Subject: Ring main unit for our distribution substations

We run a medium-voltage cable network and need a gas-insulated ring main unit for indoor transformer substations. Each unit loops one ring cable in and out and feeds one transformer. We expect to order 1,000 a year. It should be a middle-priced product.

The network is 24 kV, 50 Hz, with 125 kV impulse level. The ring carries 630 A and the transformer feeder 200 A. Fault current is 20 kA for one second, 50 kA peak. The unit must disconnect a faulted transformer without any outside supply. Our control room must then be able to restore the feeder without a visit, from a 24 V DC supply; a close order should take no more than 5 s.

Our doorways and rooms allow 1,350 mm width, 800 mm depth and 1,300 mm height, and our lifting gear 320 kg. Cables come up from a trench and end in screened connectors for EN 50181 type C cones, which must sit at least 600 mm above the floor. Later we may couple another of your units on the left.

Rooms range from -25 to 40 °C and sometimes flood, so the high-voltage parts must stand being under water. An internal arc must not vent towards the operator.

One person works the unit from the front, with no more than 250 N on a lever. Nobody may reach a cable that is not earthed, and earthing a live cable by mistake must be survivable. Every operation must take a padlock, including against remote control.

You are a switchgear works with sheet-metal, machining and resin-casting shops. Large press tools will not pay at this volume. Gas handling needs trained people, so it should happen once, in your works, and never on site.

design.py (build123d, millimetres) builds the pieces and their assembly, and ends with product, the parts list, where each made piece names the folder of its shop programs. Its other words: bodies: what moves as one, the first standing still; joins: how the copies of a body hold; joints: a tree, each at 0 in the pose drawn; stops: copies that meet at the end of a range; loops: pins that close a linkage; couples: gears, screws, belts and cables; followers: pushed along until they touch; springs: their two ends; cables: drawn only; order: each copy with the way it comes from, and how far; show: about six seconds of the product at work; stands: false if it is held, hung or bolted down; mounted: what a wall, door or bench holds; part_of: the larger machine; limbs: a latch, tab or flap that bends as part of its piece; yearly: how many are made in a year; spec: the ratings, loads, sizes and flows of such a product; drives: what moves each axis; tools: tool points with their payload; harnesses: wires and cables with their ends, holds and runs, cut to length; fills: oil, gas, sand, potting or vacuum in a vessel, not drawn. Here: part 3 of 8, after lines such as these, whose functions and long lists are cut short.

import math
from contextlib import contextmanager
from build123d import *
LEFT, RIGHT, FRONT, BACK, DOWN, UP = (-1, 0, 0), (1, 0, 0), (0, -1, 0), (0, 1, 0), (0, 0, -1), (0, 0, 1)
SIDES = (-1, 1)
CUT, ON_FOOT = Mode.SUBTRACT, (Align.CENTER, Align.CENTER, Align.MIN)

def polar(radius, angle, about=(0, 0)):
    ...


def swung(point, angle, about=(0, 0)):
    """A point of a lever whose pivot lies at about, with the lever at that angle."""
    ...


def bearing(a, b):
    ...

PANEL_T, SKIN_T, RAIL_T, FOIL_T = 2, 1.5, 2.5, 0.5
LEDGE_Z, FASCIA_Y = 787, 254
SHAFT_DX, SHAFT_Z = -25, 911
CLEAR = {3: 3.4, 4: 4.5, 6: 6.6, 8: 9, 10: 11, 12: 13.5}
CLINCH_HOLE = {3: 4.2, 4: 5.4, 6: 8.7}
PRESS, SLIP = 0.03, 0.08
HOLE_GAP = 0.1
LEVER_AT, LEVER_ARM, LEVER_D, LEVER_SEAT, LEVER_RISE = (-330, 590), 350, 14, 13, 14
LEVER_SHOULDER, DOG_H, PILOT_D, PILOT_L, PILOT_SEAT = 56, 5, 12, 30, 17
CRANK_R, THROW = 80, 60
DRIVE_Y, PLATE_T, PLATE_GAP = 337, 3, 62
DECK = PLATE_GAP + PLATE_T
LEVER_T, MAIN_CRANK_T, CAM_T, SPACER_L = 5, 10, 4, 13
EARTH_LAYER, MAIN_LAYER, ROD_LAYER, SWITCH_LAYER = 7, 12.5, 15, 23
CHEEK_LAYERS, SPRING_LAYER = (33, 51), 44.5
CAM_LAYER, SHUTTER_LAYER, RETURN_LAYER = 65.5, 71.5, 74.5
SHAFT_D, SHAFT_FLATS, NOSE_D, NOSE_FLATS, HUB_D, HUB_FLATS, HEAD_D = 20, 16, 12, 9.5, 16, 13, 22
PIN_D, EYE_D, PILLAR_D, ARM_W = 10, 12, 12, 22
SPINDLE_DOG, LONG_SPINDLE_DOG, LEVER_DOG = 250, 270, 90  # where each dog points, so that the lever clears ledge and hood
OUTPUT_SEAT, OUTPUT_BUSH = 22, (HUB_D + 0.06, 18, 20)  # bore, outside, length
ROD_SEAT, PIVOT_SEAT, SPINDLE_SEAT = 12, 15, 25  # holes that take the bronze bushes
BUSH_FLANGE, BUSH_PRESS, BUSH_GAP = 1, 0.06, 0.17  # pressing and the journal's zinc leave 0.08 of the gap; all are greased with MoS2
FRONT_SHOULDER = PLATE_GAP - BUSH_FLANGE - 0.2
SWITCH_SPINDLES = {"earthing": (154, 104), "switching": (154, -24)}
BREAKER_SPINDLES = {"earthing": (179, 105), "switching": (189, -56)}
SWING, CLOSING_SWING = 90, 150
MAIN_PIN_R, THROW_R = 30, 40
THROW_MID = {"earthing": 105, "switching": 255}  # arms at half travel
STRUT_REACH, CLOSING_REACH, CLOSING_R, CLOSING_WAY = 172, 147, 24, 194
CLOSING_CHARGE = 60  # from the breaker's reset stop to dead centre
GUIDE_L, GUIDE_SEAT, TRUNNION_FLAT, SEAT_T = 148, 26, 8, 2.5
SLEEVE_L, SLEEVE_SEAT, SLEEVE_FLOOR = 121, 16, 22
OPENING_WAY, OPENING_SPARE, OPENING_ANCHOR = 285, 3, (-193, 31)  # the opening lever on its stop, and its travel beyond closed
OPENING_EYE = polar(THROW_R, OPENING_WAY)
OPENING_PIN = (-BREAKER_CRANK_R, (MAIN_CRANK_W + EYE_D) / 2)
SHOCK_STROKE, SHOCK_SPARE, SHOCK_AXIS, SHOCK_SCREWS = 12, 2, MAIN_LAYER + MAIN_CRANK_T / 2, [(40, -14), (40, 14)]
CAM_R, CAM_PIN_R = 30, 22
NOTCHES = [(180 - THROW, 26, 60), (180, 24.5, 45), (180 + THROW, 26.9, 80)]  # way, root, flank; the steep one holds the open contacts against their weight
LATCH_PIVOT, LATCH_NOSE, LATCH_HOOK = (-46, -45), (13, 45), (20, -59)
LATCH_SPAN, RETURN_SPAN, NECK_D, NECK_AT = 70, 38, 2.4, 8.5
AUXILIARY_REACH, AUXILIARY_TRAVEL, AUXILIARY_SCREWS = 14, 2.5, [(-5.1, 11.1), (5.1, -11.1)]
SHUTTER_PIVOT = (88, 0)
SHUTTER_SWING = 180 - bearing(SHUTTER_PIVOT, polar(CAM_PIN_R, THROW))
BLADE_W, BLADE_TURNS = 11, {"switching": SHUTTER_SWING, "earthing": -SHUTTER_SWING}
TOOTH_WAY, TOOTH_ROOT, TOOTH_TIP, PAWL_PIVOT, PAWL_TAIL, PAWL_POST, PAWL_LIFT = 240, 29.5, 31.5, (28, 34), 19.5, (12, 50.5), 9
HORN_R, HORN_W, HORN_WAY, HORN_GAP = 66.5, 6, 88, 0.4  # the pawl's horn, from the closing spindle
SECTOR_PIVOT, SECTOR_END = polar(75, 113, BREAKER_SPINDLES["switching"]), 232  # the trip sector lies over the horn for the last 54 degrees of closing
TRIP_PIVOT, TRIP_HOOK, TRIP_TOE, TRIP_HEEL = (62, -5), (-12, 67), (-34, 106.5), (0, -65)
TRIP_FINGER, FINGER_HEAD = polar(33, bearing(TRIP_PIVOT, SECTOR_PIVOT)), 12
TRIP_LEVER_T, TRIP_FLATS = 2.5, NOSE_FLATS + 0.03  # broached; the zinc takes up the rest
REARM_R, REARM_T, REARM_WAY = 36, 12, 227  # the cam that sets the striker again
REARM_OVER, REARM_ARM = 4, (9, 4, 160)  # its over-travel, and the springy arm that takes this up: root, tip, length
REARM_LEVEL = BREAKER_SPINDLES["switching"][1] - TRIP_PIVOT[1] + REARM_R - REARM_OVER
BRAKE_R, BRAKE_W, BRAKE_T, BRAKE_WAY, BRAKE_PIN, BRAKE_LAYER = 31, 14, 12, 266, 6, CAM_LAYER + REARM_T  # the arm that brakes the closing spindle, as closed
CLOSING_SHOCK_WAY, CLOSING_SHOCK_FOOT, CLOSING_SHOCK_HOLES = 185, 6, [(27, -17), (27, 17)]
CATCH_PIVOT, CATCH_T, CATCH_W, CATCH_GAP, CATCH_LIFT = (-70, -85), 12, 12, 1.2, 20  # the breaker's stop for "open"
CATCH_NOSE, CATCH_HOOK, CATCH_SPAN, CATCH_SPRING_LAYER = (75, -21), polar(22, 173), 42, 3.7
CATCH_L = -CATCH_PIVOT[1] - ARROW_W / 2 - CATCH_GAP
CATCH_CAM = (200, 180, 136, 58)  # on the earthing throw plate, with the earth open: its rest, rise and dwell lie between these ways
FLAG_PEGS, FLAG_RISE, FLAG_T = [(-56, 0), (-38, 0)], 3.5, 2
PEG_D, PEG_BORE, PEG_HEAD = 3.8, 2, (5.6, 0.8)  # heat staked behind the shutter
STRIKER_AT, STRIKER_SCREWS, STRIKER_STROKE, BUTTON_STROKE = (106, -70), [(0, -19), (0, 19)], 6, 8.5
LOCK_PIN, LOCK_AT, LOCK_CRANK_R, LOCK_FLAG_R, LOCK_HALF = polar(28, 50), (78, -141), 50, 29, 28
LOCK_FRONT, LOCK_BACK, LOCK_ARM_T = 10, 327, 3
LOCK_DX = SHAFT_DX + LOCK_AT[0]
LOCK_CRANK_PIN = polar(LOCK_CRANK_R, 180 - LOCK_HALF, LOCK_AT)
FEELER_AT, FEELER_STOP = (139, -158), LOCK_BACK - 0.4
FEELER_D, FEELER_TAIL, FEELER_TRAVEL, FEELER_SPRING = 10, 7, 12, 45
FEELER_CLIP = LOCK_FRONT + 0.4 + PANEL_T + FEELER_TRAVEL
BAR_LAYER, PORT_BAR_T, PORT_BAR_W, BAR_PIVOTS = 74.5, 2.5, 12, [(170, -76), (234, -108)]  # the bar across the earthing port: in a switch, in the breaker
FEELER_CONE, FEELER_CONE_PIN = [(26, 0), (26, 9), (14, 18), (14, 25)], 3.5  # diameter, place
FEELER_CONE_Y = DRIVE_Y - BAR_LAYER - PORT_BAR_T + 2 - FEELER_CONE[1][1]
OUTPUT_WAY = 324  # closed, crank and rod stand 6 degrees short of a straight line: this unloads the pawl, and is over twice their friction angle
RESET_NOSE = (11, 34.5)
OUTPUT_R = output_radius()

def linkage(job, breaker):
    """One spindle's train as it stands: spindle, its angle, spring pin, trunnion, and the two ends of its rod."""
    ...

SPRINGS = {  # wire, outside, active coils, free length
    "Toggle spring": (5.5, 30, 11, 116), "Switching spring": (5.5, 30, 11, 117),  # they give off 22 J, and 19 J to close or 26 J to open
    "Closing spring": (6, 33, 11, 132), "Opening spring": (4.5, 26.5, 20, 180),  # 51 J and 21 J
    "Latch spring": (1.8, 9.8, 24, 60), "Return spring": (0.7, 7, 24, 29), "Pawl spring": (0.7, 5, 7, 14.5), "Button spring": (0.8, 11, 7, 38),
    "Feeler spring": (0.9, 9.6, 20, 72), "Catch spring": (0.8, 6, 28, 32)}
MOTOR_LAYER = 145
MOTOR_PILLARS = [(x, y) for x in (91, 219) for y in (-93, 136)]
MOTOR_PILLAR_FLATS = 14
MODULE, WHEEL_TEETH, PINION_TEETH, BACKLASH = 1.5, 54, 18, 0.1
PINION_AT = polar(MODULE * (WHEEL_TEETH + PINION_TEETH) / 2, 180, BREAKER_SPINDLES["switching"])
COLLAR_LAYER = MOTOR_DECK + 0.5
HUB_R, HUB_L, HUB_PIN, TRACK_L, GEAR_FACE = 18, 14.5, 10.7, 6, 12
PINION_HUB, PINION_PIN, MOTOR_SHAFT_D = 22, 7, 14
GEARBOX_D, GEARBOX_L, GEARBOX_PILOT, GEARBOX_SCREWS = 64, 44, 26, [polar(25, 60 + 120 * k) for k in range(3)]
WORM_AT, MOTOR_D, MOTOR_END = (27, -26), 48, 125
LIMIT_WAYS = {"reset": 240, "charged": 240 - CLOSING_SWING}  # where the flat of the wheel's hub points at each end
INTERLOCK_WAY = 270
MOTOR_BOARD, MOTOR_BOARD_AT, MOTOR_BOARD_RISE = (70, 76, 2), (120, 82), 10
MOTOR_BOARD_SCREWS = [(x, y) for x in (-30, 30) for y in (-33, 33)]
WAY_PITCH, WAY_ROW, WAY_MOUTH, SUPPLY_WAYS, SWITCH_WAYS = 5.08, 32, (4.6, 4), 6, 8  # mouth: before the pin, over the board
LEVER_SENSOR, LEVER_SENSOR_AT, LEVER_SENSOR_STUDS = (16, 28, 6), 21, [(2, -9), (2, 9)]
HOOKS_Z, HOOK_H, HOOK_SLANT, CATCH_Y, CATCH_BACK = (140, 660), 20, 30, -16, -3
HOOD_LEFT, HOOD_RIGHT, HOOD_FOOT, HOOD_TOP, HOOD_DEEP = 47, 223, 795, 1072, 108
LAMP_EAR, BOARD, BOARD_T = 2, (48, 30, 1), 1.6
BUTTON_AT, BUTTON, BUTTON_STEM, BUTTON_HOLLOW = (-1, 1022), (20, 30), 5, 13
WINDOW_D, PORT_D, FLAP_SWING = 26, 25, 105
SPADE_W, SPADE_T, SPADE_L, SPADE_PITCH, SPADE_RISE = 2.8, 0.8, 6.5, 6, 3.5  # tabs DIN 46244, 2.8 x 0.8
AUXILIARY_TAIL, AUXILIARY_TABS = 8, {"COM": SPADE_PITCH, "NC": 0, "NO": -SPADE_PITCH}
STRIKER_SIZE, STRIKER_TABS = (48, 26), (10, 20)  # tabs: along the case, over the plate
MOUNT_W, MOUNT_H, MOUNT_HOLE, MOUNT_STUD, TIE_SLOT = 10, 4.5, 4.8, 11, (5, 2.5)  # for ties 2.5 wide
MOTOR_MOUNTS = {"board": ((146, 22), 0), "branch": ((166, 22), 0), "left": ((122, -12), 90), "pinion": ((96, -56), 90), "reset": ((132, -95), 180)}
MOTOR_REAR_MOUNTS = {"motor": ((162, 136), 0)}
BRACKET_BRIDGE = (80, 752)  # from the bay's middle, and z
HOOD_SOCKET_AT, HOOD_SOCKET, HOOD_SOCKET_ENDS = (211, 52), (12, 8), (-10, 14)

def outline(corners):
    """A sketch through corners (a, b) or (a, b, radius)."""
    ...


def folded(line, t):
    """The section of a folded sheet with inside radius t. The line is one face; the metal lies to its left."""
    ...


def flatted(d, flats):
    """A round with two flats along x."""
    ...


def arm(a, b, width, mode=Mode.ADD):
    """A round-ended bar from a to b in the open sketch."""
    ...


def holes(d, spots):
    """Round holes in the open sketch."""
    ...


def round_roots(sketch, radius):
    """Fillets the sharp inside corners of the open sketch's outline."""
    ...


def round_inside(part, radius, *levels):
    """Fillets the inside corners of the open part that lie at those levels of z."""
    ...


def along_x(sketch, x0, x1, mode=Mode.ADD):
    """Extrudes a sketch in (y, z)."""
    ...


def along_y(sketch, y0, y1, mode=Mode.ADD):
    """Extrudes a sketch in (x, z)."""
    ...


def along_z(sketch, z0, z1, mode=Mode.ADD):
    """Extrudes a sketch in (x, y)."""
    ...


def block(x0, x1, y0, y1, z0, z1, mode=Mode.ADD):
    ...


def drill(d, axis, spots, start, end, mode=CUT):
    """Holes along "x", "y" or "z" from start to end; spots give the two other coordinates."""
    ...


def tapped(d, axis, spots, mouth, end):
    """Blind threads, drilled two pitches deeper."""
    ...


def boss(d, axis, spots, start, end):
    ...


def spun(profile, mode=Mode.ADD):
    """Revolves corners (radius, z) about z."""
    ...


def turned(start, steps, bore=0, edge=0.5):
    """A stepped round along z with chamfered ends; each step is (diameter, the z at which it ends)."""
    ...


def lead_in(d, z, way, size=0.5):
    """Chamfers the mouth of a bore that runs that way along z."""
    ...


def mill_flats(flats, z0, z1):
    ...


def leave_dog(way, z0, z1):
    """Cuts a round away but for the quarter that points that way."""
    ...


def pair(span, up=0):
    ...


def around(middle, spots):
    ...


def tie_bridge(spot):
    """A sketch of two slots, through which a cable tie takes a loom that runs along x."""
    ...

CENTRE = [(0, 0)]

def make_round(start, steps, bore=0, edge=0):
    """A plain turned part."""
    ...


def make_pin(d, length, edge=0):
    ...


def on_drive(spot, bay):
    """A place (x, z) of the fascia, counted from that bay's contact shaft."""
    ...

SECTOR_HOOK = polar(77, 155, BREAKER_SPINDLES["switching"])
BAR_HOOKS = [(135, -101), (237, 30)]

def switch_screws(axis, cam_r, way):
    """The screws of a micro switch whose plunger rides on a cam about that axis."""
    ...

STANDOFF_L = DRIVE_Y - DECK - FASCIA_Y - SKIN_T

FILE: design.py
def shock_cylinder():
    axis = [(0, SHOCK_AXIS)]
    boss(16, "x", axis, 7, 72)
    drill(8.06, "x", axis, 7, 44)
    drill(11.1, "x", axis, 40 - SHOCK_STROKE, 44)


def make_shock_absorber():
    """z = 0 is its foot, x = 0 the tappet's nose when right in."""
    with BuildPart() as part:
        along_x(outline([(-20, 0), (20, 0), (20, 12, 2), (10, 12), (10, 26, 4), (-10, 26, 4), (-10, 12), (-20, 12, 2)]), 25, 55)
        shock_cylinder()
        drill(6, "z", SHOCK_SCREWS, 0, 12)
    return part.part


def make_closing_absorber():
    """The same cylinder on a foot for studs."""
    half = [(23, 0), (23, CLOSING_SHOCK_FOOT), (7, CLOSING_SHOCK_FOOT), (7, SHOCK_AXIS)]
    with BuildPart() as part:
        along_x(outline(half + [(-y, z) for y, z in half[::-1]]), 12, 42)
        shock_cylinder()
        drill(6.2, "z", CLOSING_SHOCK_HOLES, 0, CLOSING_SHOCK_FOOT)
    return part.part


def make_brake_arm(drilled=True):
    """On the closing spindle's thick end. It runs into a shock absorber for the last 18 degrees, so that the pawl carrier only settles on its stop."""
    way = BRAKE_WAY + CLOSING_SWING - CLOSING_WAY - CLOSING_CHARGE
    with BuildPart() as part:
        with BuildSketch() as plan:
            Circle(HUB_R)
            arm((0, 0), polar(BRAKE_R, way), BRAKE_W)
            round_roots(plan, 3)
            holes(HEAD_D + HOLE_GAP, CENTRE)
        extrude(amount=BRAKE_T)
        if drilled:
            drill(BRAKE_PIN, "y", [(0, BRAKE_T / 2)], -HUB_R, HUB_R)
    return part.part


def make_open_catch(milled=True):
    """Stands under the breaker crank's arrow head and stops it at "open", whatever drives it on. Only the earthing throw plate's cam, under its nose, lifts it away."""
    half = CATCH_W / 2
    with BuildPart() as part:
        with BuildSketch() as plan:
            Circle(HUB_D)
            Rectangle(CATCH_L, CATCH_W, align=(Align.MIN, Align.CENTER))
            arm((CATCH_L - 12, -1), CATCH_NOSE, CATCH_W)
            arm((0, 0), CATCH_HOOK, CATCH_W)
            round_roots(plan, 2)
            holes(HUB_D + HOLE_GAP, CENTRE)
            holes(4, [CATCH_HOOK])
        extrude(amount=CATCH_T)
        if milled:
            block(CATCH_L / 2, 2 * CATCH_L, -half, -CATCH_L, LEVER_T, CATCH_T, CUT)
            block(CATCH_L, 2 * CATCH_L, -half, half, LEVER_T, CATCH_T, CUT)
    return part.part


CATCH_CLIP = EARTH_LAYER + CATCH_T + 0.2


def make_catch_pivot():
    """Borne in both plates."""
    return make_round(-PLATE_T, [(EYE_D + HOLE_GAP + PRESS, 0), (SHAFT_D, EARTH_LAYER - 0.1), (HUB_D, CATCH_CLIP), (12, CATCH_CLIP + 1.35), (HUB_D, PLATE_GAP - 0.5), (EYE_D, DECK)], edge=0.5)


def make_shock_tappet():
    with BuildPart() as part:
        spun([(0, 0), (4, 0, 3.9), (4, 40), (5.5, 40), (5.5, 44), (0, 44)])
    return part.part


def make_main_pin():
    return make_pin(PIN_D + PRESS, MAIN_CRANK_T + 2 * LEVER_T, edge=0.5)


def make_opening_cheek():
    """Two of them and their pins are the opening lever, which turns freely on the breaker's contact shaft."""
    with BuildPart() as part:
        with BuildSketch() as plan:
            Circle(14)
            arm((0, 0), OPENING_EYE, ARM_W - 2)
            arm((0, 0), OPENING_PIN, ARM_W)
            round_roots(plan, 2)
            holes(NOSE_D + HOLE_GAP, CENTRE)
            holes(PIN_D, [OPENING_EYE])
            holes(EYE_D, [OPENING_PIN])
        extrude(amount=LEVER_T)
    return part.part


def make_opening_collar():
    return make_round(CHEEK_LAYERS[1] + LEVER_T, [(20, PLATE_GAP - 0.3)], NOSE_D + 0.2, 0.3)


def make_trip_finger(flats=TRIP_FLATS):
    """Its round head presses the trip sector's arm down."""
    head = (math.hypot(*TRIP_FINGER), 0)
    with BuildPart() as part:
        with BuildSketch() as plan:
            Circle(10)
            arm((0, 0), head, 8)
            with Locations(head):
                Circle(FINGER_HEAD / 2)
            round_roots(plan, 2)
            add(flatted(NOSE_D + HOLE_GAP, flats), mode=CUT)
        extrude(amount=LEVER_T)
    return part.part


def make_trip_sector():
    """Its curved edge lies round the closing spindle, and lifts the pawl wherever the contacts are near enough to carry current: the breaker is trip-free.
    If a trip stands before closing, the ramp at its end lifts the pawl on the way."""
    spindle, way, head = BREAKER_SPINDLES["switching"], bearing(SECTOR_PIVOT, TRIP_PIVOT), around(TRIP_PIVOT, [TRIP_FINGER])[0]
    edge, pad = HORN_R + HORN_GAP, FINGER_HEAD / 2
    blade = [(edge + 20, 135, 0), (edge + 23, 175, 30), (edge + 19, 205, 30), (edge + 12, SECTOR_END, 10), (edge + 7, SECTOR_END + 11, 1), (edge + 4, SECTOR_END + 11, 1),
             (edge - 1, SECTOR_END - 3, 0), (edge / 2, 180, 0)]
    with BuildPart() as part:
        with BuildSketch():
            add(outline([SECTOR_PIVOT, *[(*polar(radius, angle, spindle), corner) for radius, angle, corner in blade]]))
            arm(SECTOR_PIVOT, head, FINGER_HEAD + 12)
            holes(2 * edge, [spindle])
            add(outline([(*swung((x, y), way, head), corner) for x, y, corner in ((-6, pad, 3), (20, pad, 0), (20, -20, 0), (-20, -20, 0))]), mode=CUT)
            holes(PIN_D + HOLE_GAP, [SECTOR_PIVOT])
            holes(4, [SECTOR_HOOK])
        extrude(amount=LEVER_T)
    return part.part


def make_sector_pivot():
    """Welded into the rear plate."""
    clip = EARTH_LAYER + LEVER_T + 0.2
    return make_round(-PLATE_T, [(PILLAR_D, 0), (SHAFT_D, EARTH_LAYER - 0.1), (PIN_D, clip), (8, clip + 1.05), (PIN_D, clip + 2.5)], edge=0.5)

def make_lock_crank():
    """It turns the lock finger over the cover's tongue as the earth opens."""
    with BuildPart() as part:
        with BuildSketch():
            add(outline([(0, -13), (LOCK_CRANK_R, -7), (LOCK_CRANK_R, 7), (0, 13)]))
            with Locations((LOCK_CRANK_R, 0)):
                Circle(7)
            Circle(13.5)
            add(flatted(NOSE_D + HOLE_GAP, NOSE_FLATS + HOLE_GAP), mode=CUT)
            holes(6, [(LOCK_CRANK_R, 0)])
        extrude(amount=LOCK_ARM_T)
    return part.part


def make_lock_finger():
    with BuildPart() as part:
        with BuildSketch():
            Circle(10)
            arm((0, 0), (LOCK_FLAG_R, 0), 14)
            add(flatted(NOSE_D + HOLE_GAP, NOSE_FLATS + HOLE_GAP), rotation=LOCK_HALF - 90, mode=CUT)
        extrude(amount=LOCK_ARM_T)
    return part.part


def catch_cam(turn):
    """Lifts the open catch while the earthing spring is charged."""
    rest, dwell = (math.hypot(*swung(CATCH_NOSE, 90 + lift, CATCH_PIVOT)) - CATCH_W / 2 for lift in (0, CATCH_LIFT))
    start, rise, top, end = (way + turn for way in CATCH_CAM)
    with BuildSketch(mode=Mode.PRIVATE) as cam:
        with BuildLine():
            Polyline(polar(dwell, end), (0, 0), polar(rest, start))
            CenterArc((0, 0), rest, start, rise - start)
            Line(polar(rest, rise), polar(dwell, top))
            CenterArc((0, 0), dwell, top, end - top)
        make_face()
        for spot, radius in ((polar(dwell, top), 12), (polar(dwell, end), 3), (polar(rest, start), 3)):
            fillet(cam.vertices().sort_by_distance((*spot, 0))[0], radius)
    return cam.sketch


def make_throw_plate(job, cam=False):
    """Free on the contact shaft. Its slot idles past the main pin while the spring is charged, then throws it."""
    stands = THROW_MID[job] + THROW
    slot = 180 + (THROW if job == "earthing" else 0) - stands
    with BuildPart() as part:
        with BuildSketch() as plan:
            with BuildLine(mode=Mode.PRIVATE):
                path = CenterArc((0, 0), MAIN_PIN_R, slot, THROW)
            Circle(24)
            SlotArc(path, 24)
            arm((0, 0), (THROW_R, 0), ARM_W)
            if cam:
                add(catch_cam(2 * THROW - stands))
            if job == "earthing":
                arm((0, 0), swung(LOCK_PIN, -stands), 16)
                holes(6, [swung(LOCK_PIN, -stands)])
            round_roots(plan, 2)
            SlotArc(path, PIN_D + 0.3, mode=CUT)
            holes((SHAFT_D if job == "earthing" else HUB_D) + HOLE_GAP, CENTRE)
            holes(PIN_D, [(THROW_R, 0)])
        extrude(amount=LEVER_T)
    return part.part


def make_rod(job, breaker):
    """Cranked to pass the main crank's hub; the closing rod also passes under its spindle."""
    train = linkage(job, breaker)
    length, side = math.dist(train["throw"], train["crank"]), 1 if job == "earthing" else -1
    line = [(0, 0), (35, 7.5 * side), *([(length - 35, -14)] if breaker and job == "switching" else []), (length, 0)]
    with BuildPart() as part:
        with BuildSketch():
            add(outline([(x, y - 7, 20 * bool(y)) for x, y in line] + [(x, y + 7, 20 * bool(y)) for x, y in line[::-1]]))
            with Locations(line[0], line[-1]):
                Circle(ARM_W / 2)
            holes(ROD_SEAT, [line[0], line[-1]])
        extrude(amount=LEVER_T)
    return part.part


ROD_CLIP = ROD_LAYER - 1.2
ROD_PIN_END = ROD_LAYER - 2.7
ROD_JOURNAL = [(PIN_D, ROD_CLIP - 0.05), (8, ROD_LAYER - 0.2), (PIN_D, ROD_LAYER + LEVER_T + 0.2)]


def make_throw_pin():
    return make_round(ROD_PIN_END, [*ROD_JOURNAL, (14, SWITCH_LAYER), (PIN_D + PRESS, SWITCH_LAYER + LEVER_T)], edge=0.5)


def make_crank_pin():
    return make_round(ROD_PIN_END, [*ROD_JOURNAL, (EYE_D - SLIP, CHEEK_LAYERS[0] + LEVER_T), (15, CHEEK_LAYERS[1]), (EYE_D - SLIP, CHEEK_LAYERS[1] + LEVER_T)], edge=0.5)


def make_toggle_pin():
    return make_round(0, [(PIN_D - SLIP, LEVER_T), (EYE_D, LEVER_T + SPACER_L), (PIN_D - SLIP, 2 * LEVER_T + SPACER_L)], edge=0.5)


def make_opening_pin():
    """Its rear end drives the breaker crank; its front end stops in a slot of the front plate."""
    return make_round(MAIN_LAYER + 0.5, [(EYE_D - SLIP, CHEEK_LAYERS[0] + LEVER_T), (15, CHEEK_LAYERS[1]), (EYE_D - SLIP, DECK - 0.2)], edge=0.3)


def make_trunnion():
    """Its neck lets the lock link pass."""
    with BuildPart() as part:
        turned(-PLATE_T, [(EYE_D, 0.2), (HUB_D, EARTH_LAYER + 1), (20, FRONT_SHOULDER), (EYE_D, DECK)])
        block(TRUNNION_FLAT, 12, -12, 12, SPRING_LAYER - 17, PLATE_GAP, CUT)
        drill(PIN_D + 0.2, "x", [(0, SPRING_LAYER)], -12, 12)
    return part.part


def make_spring_guide():
    """The thread in its end takes a draw screw, which cages the spring behind the trunnion whenever the front plate is off."""
    with BuildPart() as part:
        spun([(0, -10), (10, -10, 8), (10, GUIDE_SEAT - 3), (15, GUIDE_SEAT - 3), (15, GUIDE_SEAT), (8.5, GUIDE_SEAT), (8.5, GUIDE_SEAT + 2),
              (PIN_D / 2, GUIDE_SEAT + 2), (PIN_D / 2, GUIDE_L - 1), (PIN_D / 2 - 1, GUIDE_L), (0, GUIDE_L)])
        mill_flats(EYE_D, -10, GUIDE_SEAT - 3)
        drill(EYE_D + HOLE_GAP, "y", CENTRE, -10, 10)
        tapped(6, "z", CENTRE, GUIDE_L, GUIDE_L - 12)
    return part.part


def make_spring_sleeve():
    """Its tail is pressed into a trunnion; the opening spring's guide slides in its bore, and the draw screw passes its floor."""
    bore = PIN_D / 2 + 0.1
    with BuildPart() as part:
        turned(-9, [(PIN_D + 0.2 + PRESS, TRUNNION_FLAT), (28, SLEEVE_SEAT), (16, SLEEVE_L)], edge=1)
        spun([(0, SLEEVE_FLOOR - bore * math.tan(math.radians(31))), (bore, SLEEVE_FLOOR), (bore, SLEEVE_L), (0, SLEEVE_L)], CUT)
        drill(6.2, "z", CENTRE, -9, SLEEVE_FLOOR)
    return part.part


def toggle_spring_length(job, breaker):
    train = linkage(job, breaker)
    return math.dist(train["pin"], train["trunnion"]) - GUIDE_SEAT - TRUNNION_FLAT - SEAT_T


HOOK_REACH = {name: (NECK_D + SPRINGS[name][0]) / 2 for name in ("Latch spring", "Return spring", "Catch spring")}
FITTED = {"Toggle spring": toggle_spring_length("earthing", False), "Switching spring": toggle_spring_length("switching", False),
          "Closing spring": toggle_spring_length("switching", True), "Opening spring": math.dist(OPENING_EYE, OPENING_ANCHOR) - GUIDE_SEAT - SLEEVE_SEAT,
          "Pawl spring": PAWL_PIVOT[0] - PAWL_POST[0] - 4.5, "Button spring": STANDOFF_L + BUTTON_HOLLOW, "Catch spring": CATCH_SPAN + 2 * HOOK_REACH["Catch spring"],
          "Latch spring": LATCH_SPAN + 2 * HOOK_REACH["Latch spring"], "Return spring": RETURN_SPAN + 2 * HOOK_REACH["Return spring"], "Feeler spring": FEELER_SPRING}


def make_spring(name):
    """Drawn as the sleeve that its coils fill"""
    wire, outside = SPRINGS[name][:2]
    return make_round(0, [(outside, FITTED[name])], outside - 2 * wire)


def make_return_spring(name="Return spring"):
    """Its eyes lie in the necks of two pins. Drawn as a sleeve"""
    (wire, outside, *_), length, reach = SPRINGS[name], FITTED[name], HOOK_REACH[name]
    with BuildPart() as part:
        turned(0, [(outside, length)], outside - 2 * wire, 0)
        drill(4, "y", [(0, reach), (0, length - reach)], -outside, outside)
    return part.part


def make_latch_spring():
    return make_return_spring("Latch spring")


def make_catch_spring():
    return make_return_spring("Catch spring")


def make_detent_cam():
    """A notch for each position; its pin works the shutter."""
    with BuildPart() as part:
        with BuildSketch():
            Circle(CAM_R)
            for way, radius, flank in NOTCHES:
                root = polar(radius, way)
                add(outline([(*root, 2), polar(12, way - flank, root), polar(2 * CAM_R, way), polar(12, way + flank, root)]), mode=CUT)
            add(flatted(NOSE_D + HOLE_GAP, NOSE_FLATS + HOLE_GAP), mode=CUT)
            holes(6, [(CAM_PIN_R, 0)])
        extrude(amount=CAM_T)
    return part.part


def make_latch():
    with BuildPart() as part:
        with BuildSketch() as plan:
            Circle(10)
            arm((0, 0), LATCH_HOOK, 12)
            arm((0, 0), (0, LATCH_NOSE[1]), 12)
            arm((0, LATCH_NOSE[1]), LATCH_NOSE, 12)
            round_roots(plan, 2)
            holes(PIN_D + HOLE_GAP, CENTRE)
            holes(4, [LATCH_HOOK])
        extrude(amount=CAM_T)
    return part.part


def make_pivot(layer, t):
    """Shoulder pin in the front plate for a lever of thickness t."""
    clip = layer + t + 0.2
    return make_round(PLATE_GAP, [(6 + PRESS, DECK), (14, layer - 0.1), (PIN_D, clip), (8, clip + 1.05), (PIN_D, clip + 2.5)], edge=0.5)


GUARD_LAYER = SHUTTER_LAYER + HOOD_DEEP + PANEL_T + 0.2


def make_long_pivot():
    clip = GUARD_LAYER + PANEL_T + 0.2
    with BuildPart() as part:
        turned(DECK, [(16, SHUTTER_LAYER - 0.1), (PIN_D, clip), (8, clip + 1.05), (PIN_D, clip + 2.5)])
        tapped(6, "z", CENTRE, DECK, DECK + 10)
    return part.part


def shutter_fork():
    add(outline([(0, -8), (0, 8), (-81, 8, 2), (-81, -8, 2)]))
    arm((-90, 0), (CAM_PIN_R - SHUTTER_PIVOT[0] + 1, 0), 6.2, CUT)
    holes(4, FLAG_PEGS)


def shutter_blade(spindle, turn):
    arm((0, 0), polar(math.dist(SHUTTER_PIVOT, spindle) - 2, bearing(SHUTTER_PIVOT, spindle) + turn), BLADE_W)


def shutter_blades(spindles):
    for job, turn in BLADE_TURNS.items():
        shutter_blade(spindles[job], turn)


def guard_pins():
    """The guard's pin lies under the breaker shutter's lower blade, and the post of its spring stands in the upper."""
    lower, upper = (bearing(SHUTTER_PIVOT, BREAKER_SPINDLES[job]) + turn for job, turn in BLADE_TURNS.items())
    pin = swung((37, -BLADE_W / 2 - 2), lower)
    along, across = swung(pin, -upper)
    return pin, polar(along + math.sqrt(RETURN_SPAN ** 2 - across ** 2), upper)


GUARD_PIN, GUARD_POST = guard_pins()


def make_switch_shutter():
    """Interlock: earthed, it bars the lever from the switching spindle; closed, from the earthing spindle."""
    with BuildPart() as part:
        with BuildSketch():
            Circle(14)
            shutter_fork()
            shutter_blades(SWITCH_SPINDLES)
            holes(PIN_D + 0.2, CENTRE)
        extrude(amount=PANEL_T)
    return part.part


def make_breaker_shutter():
    """The same interlock, folded to a bail that reaches into the hood."""
    with BuildPart() as part:
        with BuildSketch():
            Circle(11)
            shutter_fork()
        with BuildSketch(Plane.XY.offset(HOOD_DEEP)):
            Circle(11)
            shutter_blades(BREAKER_SPINDLES)
            holes(4, [GUARD_POST])
        extrude(amount=PANEL_T)
        along_x(folded([(0, HOOD_DEEP + PANEL_T), (-20, HOOD_DEEP + PANEL_T), (-20, 0), (0, 0)], PANEL_T), -9, 6)
        drill(PIN_D + 0.2, "z", CENTRE, 0, HOOD_DEEP + PANEL_T)
    return part.part


def make_closing_guard():
    """Sprung blade on the breaker's shutter. It rests on the lever while the breaker closes, and then bars the spindle: only a trip opens the breaker."""
    with BuildPart() as part:
        with BuildSketch():
            Circle(11)
            shutter_blade(BREAKER_SPINDLES["switching"], -SHUTTER_SWING)
            arm(GUARD_PIN, swung(GUARD_PIN, -SHUTTER_SWING), BLADE_W)
            holes(PIN_D + 0.2, CENTRE)
            holes(4, [GUARD_PIN])
        extrude(amount=PANEL_T)
    return part.part


def make_position_flag(staked=True):
    """It rides on the shutter, which the contact shaft drives positively, and brings one raised sign into the window:
    an angle from cable to earth, a bar across for open, or a bar from busbar to cable. z = 0 is the shutter's face."""
    reach, face = SHUTTER_PIVOT[0], FLAG_RISE + FLAG_T
    head, high = PEG_HEAD
    peg = PANEL_T + (high if staked else high * (head ** 2 - PEG_BORE ** 2) / (PEG_D ** 2 - PEG_BORE ** 2))
    signs = {SHUTTER_SWING: [(2, 2), (-10, 2), (-10, -2), (-2, -2), (-2, -10), (2, -10)],
             0: [(10, 2), (-10, 2), (-10, -2), (10, -2)], -SHUTTER_SWING: [(2, 10), (-2, 10), (-2, -9), (2, -9)]}
    with BuildPart() as part:
        with BuildSketch(Plane.XY.offset(FLAG_RISE)) as plan:
            with BuildLine(mode=Mode.PRIVATE):
                path = CenterArc((0, 0), reach, 180 - SHUTTER_SWING, 2 * SHUTTER_SWING)
            SlotArc(path, 34)
            arm((-reach, 0), FLAG_PEGS[1], 14)
            fillet([corner for corner in plan.vertices() if abs(corner.Y) < 8 and corner.X < FLAG_PEGS[0][0]], 4)
        extrude(amount=FLAG_T)
        for turn, sign in signs.items():
            along_z(outline([(*swung((x - reach, y), turn), 0.6) for x, y in sign]), face, face + 0.6)
        with Locations(*FLAG_PEGS):
            Cone(2.7, 2.8, FLAG_RISE, align=ON_FOOT)
        with BuildSketch():
            with Locations(*FLAG_PEGS):
                Circle(PEG_D / 2)
        extrude(amount=-peg, taper=0.6)
        if staked:
            boss(head, "z", FLAG_PEGS, -peg, -PANEL_T)
        round_inside(part, 0.3, FLAG_RISE, face)
        drill(PEG_BORE, "z", FLAG_PEGS, -peg, face)
    return part.part


def make_auxiliary_switch():
    with BuildPart() as part:
        with BuildSketch():
            RectangleRounded(2 * AUXILIARY_TAIL, 28, 2.5)
            with Locations((-10, 0)):
                Rectangle(6, 9)
            holes(3.1, AUXILIARY_SCREWS)
        extrude(amount=6)
        block(-13, -1.5, -2.1, 2.1, 0.4, 4.6, CUT)
        for y in AUXILIARY_TABS.values():
            block(AUXILIARY_TAIL, AUXILIARY_TAIL + SPADE_L, y - SPADE_T / 2, y + SPADE_T / 2, SPADE_RISE - SPADE_W / 2, SPADE_RISE + SPADE_W / 2)
    return part.part


def make_auxiliary_plunger():
    with BuildPart() as part:
        along_z(outline([(0, -2, 1.9), (10, -2), (10, 2), (0, 2, 1.9)]), 0, 4)
    return part.part


def make_pawl_carrier():
    with BuildPart() as part:
        with BuildSketch():
            Circle(15)
            arm((0, 0), PAWL_PIVOT, ARM_W)
            arm((PAWL_PIVOT[0] - 2, PAWL_PIVOT[1] + 5), PAWL_POST, 16)
            add(flatted(HUB_D + HOLE_GAP, HUB_FLATS + HOLE_GAP), rotation=linkage("switching", True)["angle"] - TOOTH_WAY, mode=CUT)
            holes(PIN_D, [PAWL_PIVOT])
            holes(6, [PAWL_POST])
        extrude(amount=6)
    return part.part


def make_output_crank():
    """Free on the closing spindle, which closes it through the pawl on its tooth, and resets it through the pawl's hub on its nose."""
    pin = polar(OUTPUT_R, OUTPUT_WAY - TOOTH_WAY)
    with BuildPart() as part:
        with BuildSketch() as plan:
            Circle(TOOTH_ROOT - 0.1)
            add(outline([(0, 0), polar(TOOTH_ROOT - 3, -40), (*polar(TOOTH_TIP, -14), 5), (TOOTH_TIP, 0)]))
            arm((0, 0), pin, ARM_W)
            arm(pin, RESET_NOSE, 14)
            round_roots(plan, 0.5)
            holes(OUTPUT_SEAT, CENTRE)
            holes(PIN_D, [pin])
        extrude(amount=LEVER_T)
    return part.part


def make_output_hub():
    """Its PTFE-lined bush reaches past the rod's plane, so that the rod does not cock the crank."""
    return make_round(0, [(OUTPUT_SEAT + BUSH_PRESS, LEVER_T), (25, OUTPUT_BUSH[2])], OUTPUT_BUSH[1], 0.3)


def make_trip_pawl():
    """The load on its nose passes 1.5 outside the pivot, well within the friction angle. The trip sector presses its horn toward the spindle."""
    root, nose = TOOTH_ROOT - PAWL_PIVOT[0], 0.1 - PAWL_PIVOT[1]
    knee, tip = (-13, 26.5), polar(HORN_R - HORN_W / 2, HORN_WAY, (-PAWL_PIVOT[0], -PAWL_PIVOT[1]))
    with BuildPart() as part:
        with BuildSketch() as plan:
            Circle(9)
            add(outline([(root, nose), (root + 5, nose, 1), (root + 6, 0), (root, 0)]))
            arm((0, 0), (0, PAWL_TAIL), 8)
            round_roots(plan, 2)
            arm((1, PAWL_TAIL + 1), knee, HORN_W)
            arm(knee, tip, HORN_W)
            holes(PIN_D + HOLE_GAP, CENTRE)
            with Locations((-4, PAWL_POST[1] - PAWL_PIVOT[1])):
                RectangleRounded(3, 6.4, 0.6, mode=CUT)
        extrude(amount=LEVER_T)
    return part.part


def make_pawl_pin():
    return make_round(0.5, [(PIN_D + PRESS, EARTH_LAYER - 0.5), (PIN_D, EARTH_LAYER + LEVER_T + 0.2), (14, EARTH_LAYER + LEVER_T + 1.6)], edge=0.4)


def make_pawl_spring_post():
    with BuildPart() as part:
        turned(0.5, [(6 + PRESS, EARTH_LAYER - 0.5), (8, EARTH_LAYER + LEVER_T + 1.5)], edge=0.4)
        drill(5.2, "x", [(0, EARTH_LAYER + LEVER_T / 2)], 2, 6)
    return part.part


def make_trip_shaft():
    finger, lever = EARTH_LAYER + LEVER_T, CAM_LAYER + TRIP_LEVER_T
    with BuildPart() as part:
        turned(-PLATE_T, [(8, 0.2), (NOSE_D, EARTH_LAYER - 1.15), (9, EARTH_LAYER), (NOSE_D, finger), (14, PLATE_GAP - 0.2), (NOSE_D, lever), (9, lever + 1.15), (NOSE_D, lever + 3.2)], edge=0.3)
        mill_flats(NOSE_FLATS, 0.2, finger)
        mill_flats(NOSE_FLATS, CAM_LAYER, lever + 4)
    return part.part


def make_rearming_cam(drilled=True):
    """Late in the reset it lifts the trip lever's arm, whose heel pushes the striker back onto its magnet. On closing it is clear before the contacts are near."""
    with BuildPart() as part:
        with BuildSketch() as plan:
            Circle(HUB_R)
            arm((0, 0), polar(REARM_R - 5, REARM_WAY), 10)
            round_roots(plan, 3)
            holes(HEAD_D + HOLE_GAP, CENTRE)
        extrude(amount=REARM_T)
        if drilled:
            drill(5, "x", [(0, REARM_T / 2)], -HUB_R, HUB_R)
    return part.part


def make_trip_lever(flats=TRIP_FLATS):
    """The button's ramp pushes its toe, the striker its heel, and the rearming cam its long arm, which is a tapered spring: 2.2 of its 4 mm of bend seat the striker."""
    root, tip, reach = REARM_ARM
    with BuildPart() as part:
        with BuildSketch():
            Circle(11)
            arm((0, 0), TRIP_HOOK, 12)
            arm(TRIP_HOOK, TRIP_TOE, 10)
            arm((0, 0), TRIP_HEEL, 12)
            add(outline([(0, REARM_LEVEL - 5), (6, REARM_LEVEL - 5), (6, REARM_LEVEL, 4), (reach, REARM_LEVEL, 1.5), (reach, REARM_LEVEL + tip, 1.5),
                         (6, REARM_LEVEL + root, 2), (9, -4), (0, -4)]))
            add(flatted(NOSE_D + HOLE_GAP, flats), rotation=bearing((0, 0), TRIP_FINGER), mode=CUT)
            holes(4, [TRIP_HOOK])
        extrude(amount=TRIP_LEVER_T)
    return part.part


def make_trip_button():
    """z = 0 is the back of the fascia. A ribbed stem guides it in the front plate; a ramp turns the trip lever."""
    wide, high = BUTTON
    middle = on_drive(BUTTON_AT, 0)
    toe_x, toe_y, toe_z = TRIP_PIVOT[0] + TRIP_TOE[0] - middle[0] - 5.1, TRIP_PIVOT[1] + TRIP_TOE[1] - middle[1] + 1, CAM_LAYER + TRIP_LEVER_T - DECK - STANDOFF_L
    rim, rib, inside = Plane.XY.offset(-2), 1.6, high / 2 - 3
    with BuildPart() as part:
        with BuildSketch():
            RectangleRounded(wide, high, 1.5)
        extrude(amount=BUTTON_HOLLOW + 3, taper=0.6)
        fillet(part.edges().group_by(Axis.Z)[-1], 0.6)
        block(-wide / 2 - 2, wide / 2 + 2, -high / 2 - 2, high / 2 + 2, -2, 0)
        for low, top in ((-inside, toe_y - rib / 2), (toe_y + rib / 2, inside)):
            with BuildSketch(rim):
                with Locations((0, (low + top) / 2)):
                    RectangleRounded(wide - 6, top - low, 1)
            extrude(amount=BUTTON_HOLLOW + 2, taper=0.6, mode=CUT)
        for across, web, start, end in ((8.8, 2, BUTTON_HOLLOW, BUTTON_STROKE - STANDOFF_L), (6, 1.4, BUTTON_STROKE - STANDOFF_L, -STANDOFF_L - PLATE_T)):
            with BuildSketch(mode=Mode.PRIVATE) as cross:
                for turn in (0, 90):
                    RectangleRounded(across, web, 0.5, rotation=turn)
                round_roots(cross, 0.5)
            extrude(Pos(0, BUTTON_STEM, start) * cross.sketch, start - end, dir=DOWN, taper=0.5)
        round_inside(part, 0.4, 0, BUTTON_HOLLOW)
        with BuildPart():
            with BuildSketch(rim):
                with Locations((0, toe_y)):
                    Rectangle(wide, rib)
            extrude(amount=toe_z + 1, taper=0.5)
            along_y(outline([(toe_x - 5.2, -2), (toe_x - 5, toe_z - 1), (toe_x - 1, toe_z - 1), (toe_x - 2 - toe_z, -2)]), -high, high, Mode.INTERSECT)
    return part.part


STRIKER_REACH = STRIKER_AT[0] - TRIP_PIVOT[0] - 6.05
STRIKER_AXIS = [(0, 4)]


def make_striker_case():
    with BuildPart() as part:
        with BuildSketch():
            RectangleRounded(*STRIKER_SIZE, 3)
        extrude(amount=33)
        for x, z in around(STRIKER_TABS, pair(SPADE_PITCH)):
            block(x - SPADE_T / 2, x + SPADE_T / 2, STRIKER_SIZE[1] / 2, STRIKER_SIZE[1] / 2 + SPADE_L, z - SPADE_W / 2, z + SPADE_W / 2)
        with BuildSketch():
            arm(*STRIKER_SCREWS, 12)
            holes(CLEAR[4], STRIKER_SCREWS)
        extrude(amount=3)
        drill(5.1, "x", STRIKER_AXIS, -24, 0)
        drill(7.1, "x", STRIKER_AXIS, -2 - STRIKER_STROKE, 0)
    return part.part


def make_striker_plunger():
    with BuildPart() as part:
        boss(5, "x", STRIKER_AXIS, -STRIKER_REACH, 0)
        boss(7, "x", STRIKER_AXIS, -2, 0)
    return part.part


def make_lock_link():
    ends = [(0, 0), (math.dist(LOCK_PIN, LOCK_CRANK_PIN), 0)]
    with BuildPart() as part:
        with BuildSketch():
            arm(*ends, 12)
            holes(6.2, ends)
        extrude(amount=LOCK_ARM_T)
    return part.part


LINK_LAYER = EARTH_LAYER - LOCK_ARM_T - 0.25


def make_link_pin():
    return make_round(LINK_LAYER - 2.25, [(6, LINK_LAYER - 1), (4, LINK_LAYER - 0.25), (6, EARTH_LAYER), (6 + PRESS, EARTH_LAYER + LOCK_ARM_T)], edge=0.3)


def make_lock_rod():
    """z runs forward from the rear crank's seat."""
    length = LOCK_BACK - LOCK_FRONT
    clip = length + LOCK_ARM_T
    with BuildPart() as part:
        turned(0.2 - LOCK_ARM_T, [(NOSE_D, clip), (9, clip + 1.15), (NOSE_D, clip + 3)], edge=0.3)
        mill_flats(NOSE_FLATS, -LOCK_ARM_T, 0)
        mill_flats(NOSE_FLATS, length, clip + 3)
        tapped(6, "z", CENTRE, -LOCK_ARM_T, 10)
    return part.part


def make_lock_bracket():
    """Bears the lock rod and the cover feeler."""
    drop = SHAFT_Z + LOCK_AT[1] - LEDGE_Z + PANEL_T
    x, z = FEELER_AT[0] - LOCK_AT[0], drop + FEELER_AT[1] - LOCK_AT[1]
    with BuildPart() as part:
        along_x(folded([(FEELER_STOP, z - 11), (FEELER_STOP, 0), (LOCK_FRONT + 0.4, 0), (LOCK_FRONT + 0.4, z - 11)], PANEL_T), -12, x + 12)
        along_z(outline([(2, LOCK_FRONT + 20, 5), (x - 2, LOCK_FRONT + 20, 5), (x - 2, LOCK_BACK - 20, 5), (2, LOCK_BACK - 20, 5)]), -PANEL_T, 0, CUT)
        drill(NOSE_D + 0.3, "y", [(0, drop)], LOCK_FRONT, LOCK_BACK)
        drill(FEELER_D + 0.3, "y", [(x, z)], LOCK_FRONT, LOCK_FRONT + 5)
        drill(FEELER_TAIL + 0.3, "y", [(x, z)], LOCK_BACK - 5, LOCK_BACK)
        along_y(tie_bridge((BRACKET_BRIDGE[0] - LOCK_DX, BRACKET_BRIDGE[1] - LEDGE_Z + PANEL_T)), LOCK_BACK - 5, LOCK_BACK, CUT)
    return part.part


def make_cover_feeler():
    """The fitted cover pushes it back against its spring. z runs back from its tip."""
    stop, clip = FEELER_STOP - CATCH_BACK, FEELER_CLIP - CATCH_BACK
    with BuildPart() as part:
        turned(0, [(FEELER_D, clip), (8, clip + 1.05), (FEELER_D, stop - PANEL_T - FEELER_SPRING), (FEELER_TAIL, stop + FEELER_TRAVEL + 1)])
        drill(3, "x", [(0, FEELER_CONE_Y + FEELER_CONE_PIN - CATCH_BACK)], -FEELER_D, FEELER_D)
    return part.part


def make_feeler_cone():
    """Pinned on the feeler. With the cover on, it holds the port bar aside."""
    bore = (FEELER_D + 0.2) / 2
    with BuildPart() as part:
        spun([(bore, 0), *[(d / 2, z) for d, z in FEELER_CONE], (bore, FEELER_CONE[-1][1])])
        drill(3, "x", [(0, FEELER_CONE_PIN)], -FEELER_CONE[0][0], FEELER_CONE[0][0])
    return part.part


BAR_FOOT, BAR_CLEAR = (FEELER_CONE[0][0] + PORT_BAR_W) / 2, PORT_D / 2


def port_bar_plan(breaker, line):
    for a, b in zip(line, line[1:]):
        arm(a, b, PORT_BAR_W)
    with Locations(BAR_PIVOTS[breaker]):
        Circle(9.5)
    holes(PIN_D + HOLE_GAP, [BAR_PIVOTS[breaker]])
    holes(4, [BAR_HOOKS[breaker]])


def make_switch_port_bar():
    """With the cable cover off, its spring swings it across the earthing port, and the lever cannot go in."""
    (x, y), foot = SWITCH_SPINDLES["earthing"], FEELER_AT[0] - BAR_FOOT
    with BuildPart() as part:
        with BuildSketch():
            port_bar_plan(False, [(foot, FEELER_AT[1] - 6), (foot, -112), BAR_PIVOTS[0], (187, -57), (191, y), (x + BAR_CLEAR + PORT_BAR_W / 2, y)])
        extrude(amount=PORT_BAR_T)
    return part.part


def make_breaker_port_bar():
    """The same bar, folded to reach into the hood."""
    (x, y), pivot, lane, t = BREAKER_SPINDLES["earthing"], BAR_PIVOTS[1], BAR_HOOKS[1][0], PORT_BAR_T
    reach, leg, face = math.dist(pivot, FEELER_AT), x + 34.5, GUARD_LAYER + 0.6 + t - BAR_LAYER
    foot = polar(reach + 5, bearing(pivot, FEELER_AT) - math.degrees(math.asin(BAR_FOOT / reach)), pivot)
    with BuildPart() as part:
        with BuildSketch():
            port_bar_plan(True, [foot, pivot, (lane, -85), (lane, y), (leg + 10, y)])
        extrude(amount=t)
        along_y(folded([(leg + 10, t), (leg, t), (leg, face), (x + BAR_CLEAR, face)], t), y - PORT_BAR_W / 2, y + PORT_BAR_W / 2)
    return part.part


def make_lever_head(milled=True):
    """z = 0 is the arm's axis. Its pilot enters a spindle's bore and its dog drives one way: the head at the arm's other end turns the spindle back."""
    with BuildPart() as part:
        turned(-14, [(HEAD_D, LEVER_SHOULDER + DOG_H)])
        drill(PILOT_D - 0.02, "z", CENTRE, LEVER_SHOULDER - PILOT_SEAT - 1, LEVER_SHOULDER + DOG_H)
        if milled:
            leave_dog(LEVER_DOG, LEVER_SHOULDER, LEVER_SHOULDER + DOG_H)
            drill(LEVER_SEAT, "x", CENTRE, -12, 12)
    return part.part


def make_lever_arm():
    return make_round(0, [(LEVER_SEAT + PRESS, HEAD_D), (LEVER_D, LEVER_ARM), (LEVER_SEAT + PRESS, LEVER_ARM + HEAD_D)], edge=1)


def make_lever_clip():
    with BuildPart() as part:
        with BuildSketch(Plane.YZ):
            with Locations((0, LEVER_RISE)):
                Circle(LEVER_D / 2 + 0.8)
            Rectangle(12, LEVER_RISE - 4, align=(Align.CENTER, Align.MIN))
            holes(LEVER_D - 0.06, [(0, LEVER_RISE)])
            with Locations((0, 0.8)):
                Rectangle(10.4, 30, align=(Align.CENTER, Align.MIN), mode=CUT)
        extrude(amount=7, both=True)
    return part.part


# ================================================================ Motor drive of the breaker
MOTOR_SWITCHES = {**{signal: (BREAKER_SPINDLES["switching"], way) for signal, way in LIMIT_WAYS.items()}, "unearthed": (BREAKER_SPINDLES["earthing"], INTERLOCK_WAY)}

MOTOR_PLATE = [(80, -104, 6), (230, -104, 6), (230, -10, 4), (202, -10, 8), (202, 24, 8), (230, 24, 4), (230, 147, 6), (145, 147, 4), (145, 123, 6), (102, 123, 6),
               (102, 147, 4), (80, 147, 6), (80, 18, 4), (108, 18, 8), (108, -30, 8), (80, -30, 4)]


def make_motor_plate():
    """Centred by the closing spindle, whose outer bearing it is. Its notches pass the selector, the wires, the shutter and the port bar."""
    with BuildPart() as part:
        with BuildSketch():
            add(outline(MOTOR_PLATE))
            holes(7, MOTOR_PILLARS)
            holes(HEAD_D + HOLE_GAP, [BREAKER_SPINDLES["switching"]])
            arm(BREAKER_SPINDLES["earthing"], polar(60, 0, BREAKER_SPINDLES["earthing"]), HEAD_D + 4, CUT)
            holes(GEARBOX_PILOT, [PINION_AT])
            holes(CLEAR[6], around(PINION_AT, GEARBOX_SCREWS))
            holes(3, [spot for axis, way in MOTOR_SWITCHES.values() for spot in switch_screws(axis, HUB_R, way)])
            holes(CLINCH_HOLE[3], around(MOTOR_BOARD_AT, MOTOR_BOARD_SCREWS))
            holes(MOUNT_HOLE, [spot for spot, _ in (*MOTOR_MOUNTS.values(), *MOTOR_REAR_MOUNTS.values())])
            with Locations(HOOD_SOCKET_AT):
                Rectangle(HOOD_SOCKET[0] + 0.2, HOOD_SOCKET[1] + 0.2, mode=CUT)
        extrude(amount=PLATE_T)
    return part.part


def make_motor_pillar():
    length = MOTOR_LAYER - DECK
    with BuildPart() as part:
        with BuildSketch():
            RegularPolygon(MOTOR_PILLAR_FLATS / 2, 6, major_radius=False)
        extrude(amount=length)
        tapped(6, "z", CENTRE, 0, 10)
        tapped(6, "z", CENTRE, length, length - 10)
    return part.part


def cut_teeth(teeth, z0, z1):
    """Cuts the gaps of involute teeth with 20 degree flanks; a tooth is centred on x."""
    pitch = MODULE * teeth / 2
    base, root, beyond = pitch * math.cos(math.radians(20)), pitch - 1.25 * MODULE, pitch + 1.25 * MODULE

    def involute(radius):
        slope = math.acos(min(base / radius, 1))
        return math.tan(slope) - slope

    def flank(radius, side):
        return polar(radius, side * math.degrees((math.pi * MODULE / 2 + BACKLASH) / (2 * pitch) + involute(radius) - involute(pitch)))

    start = max(base, root)
    with BuildSketch(mode=Mode.PRIVATE) as gap:
        with BuildLine():
            for side in SIDES:
                Spline([flank(start + (beyond - start) * k / 4, side) for k in range(5)])
                if start > root:
                    Line(flank(root, side), flank(start, side))
            for radius in (root, beyond):
                ThreePointArc(flank(radius, -1), (radius, 0), flank(radius, 1))
        make_face()
    with BuildSketch(mode=Mode.PRIVATE) as gaps:
        with PolarLocations(0, teeth, 180 / teeth):
            add(gap.sketch)
    along_z(gaps.sketch, z0, z1, CUT)


def pinned_hub(flat_way, rim=()):
    """A hub on a long spindle. A switch's plunger rides on its rear end, and drops onto the flat."""
    turned(0, [(2 * HUB_R, HUB_L), *rim], HEAD_D + HOLE_GAP, 0.3)
    lead_in(HEAD_D + HOLE_GAP, 0, 1)
    with Locations(Rot(0, 0, flat_way) * Pos(HUB_R - AUXILIARY_TRAVEL, 0, 0)):
        Box(HUB_R, 2 * HUB_R, TRACK_L, align=(Align.MIN, Align.CENTER, Align.MIN), mode=CUT)
    drill(5, "x", [(0, HUB_PIN)], -HUB_R, HUB_R)


WHEEL_FLAT = LIMIT_WAYS["reset"] - linkage("switching", True)["angle"]
INTERLOCK_FLAT = INTERLOCK_WAY - SWING - linkage("earthing", True)["angle"]


def make_motor_wheel():
    with BuildPart() as part:
        pinned_hub(WHEEL_FLAT, [(MODULE * (WHEEL_TEETH + 2), HUB_L + GEAR_FACE)])
        round_inside(part, 1, HUB_L)
        cut_teeth(WHEEL_TEETH, HUB_L, HUB_L + GEAR_FACE)
    return part.part


def make_interlock_cam():
    """On the earthing spindle: it breaks the motor's control circuit unless the earth is open."""
    with BuildPart() as part:
        pinned_hub(INTERLOCK_FLAT)
    return part.part


PINION_FACE = (HUB_L - 1, HUB_L + GEAR_FACE + 1)


def make_motor_pinion():
    with BuildPart() as part:
        turned(0, [(PINION_HUB, PINION_FACE[0]), (MODULE * (PINION_TEETH + 2), PINION_FACE[1])], MOTOR_SHAFT_D, 0.3)
        lead_in(MOTOR_SHAFT_D, 0, 1)
        drill(5, "x", [(0, PINION_PIN)], -PINION_HUB, PINION_HUB)
        cut_teeth(PINION_TEETH, *PINION_FACE)
    return part.part


def make_gearmotor():
    """z = 0 is its mounting face. Its clutch is free while the motor stands, and when the spring runs ahead of it."""
    with BuildPart() as part:
        spun([(0, -GEARBOX_L), (GEARBOX_D / 2, -GEARBOX_L, 5), (GEARBOX_D / 2, 0, 1), (0, 0)])
        turned(-1, [(GEARBOX_PILOT - SLIP, PLATE_T - 0.5)])
        boss(24, "y", [WORM_AT], -22, 36)
        with Locations(Plane((WORM_AT[0], 35, WORM_AT[1]), z_dir=BACK)):
            Cylinder(MOTOR_D / 2, MOTOR_END - 35, align=ON_FOOT)
        fillet(part.edges().group_by(Axis.Y)[-1], 5)
        boss(16, "y", [WORM_AT], MOTOR_END, MOTOR_END + 4)
        drill(MOTOR_SHAFT_D, "z", CENTRE, -30, PLATE_T)
        drill(20.2, "z", CENTRE, -30, -24)
        tapped(6, "z", GEARBOX_SCREWS, 0, -10)
    return part.part


def make_gearmotor_shaft():
    rise = COLLAR_LAYER - MOTOR_LAYER
    with BuildPart() as part:
        turned(-29.9, [(20, -24.1), (MOTOR_SHAFT_D - 0.04, rise + PINION_FACE[1])])
        drill(5, "x", [(0, rise + PINION_PIN)], -MOTOR_SHAFT_D, MOTOR_SHAFT_D)
    return part.part


def ways(count, y=0):
    return [((k - (count - 1) / 2) * WAY_PITCH, y) for k in range(count)]


def make_motor_board():
    with BuildPart() as part:
        with BuildSketch():
            RectangleRounded(*MOTOR_BOARD)
            holes(3.2, MOTOR_BOARD_SCREWS)
            holes(1.3, ways(SUPPLY_WAYS, WAY_ROW) + ways(SWITCH_WAYS, -WAY_ROW))
        extrude(amount=BOARD_T)
    return part.part


def make_board_terminal(count):
    """The wires enter from -y."""
    (front, rise), half = WAY_MOUTH, count * WAY_PITCH / 2
    with BuildPart() as part:
        along_x(outline([(-front, 0), (5.2, 0), (5.2, 9), (2.6, 13.8), (-2.6, 13.8), (-front, 8)]), -half, half)
        boss(1, "z", ways(count), -3.5, 0)
        drill(3.6, "z", ways(count), 11, 13.8)
        drill(3, "y", ways(count, rise), -front, 1 - front)
    return part.part


def make_lever_sensor():
    """One at each of the breaker's ports senses the lever, and then breaks the motor's control circuit."""
    return make_plate(LEVER_SENSOR[:2], LEVER_SENSOR[2], 3.2, LEVER_SENSOR_STUDS)
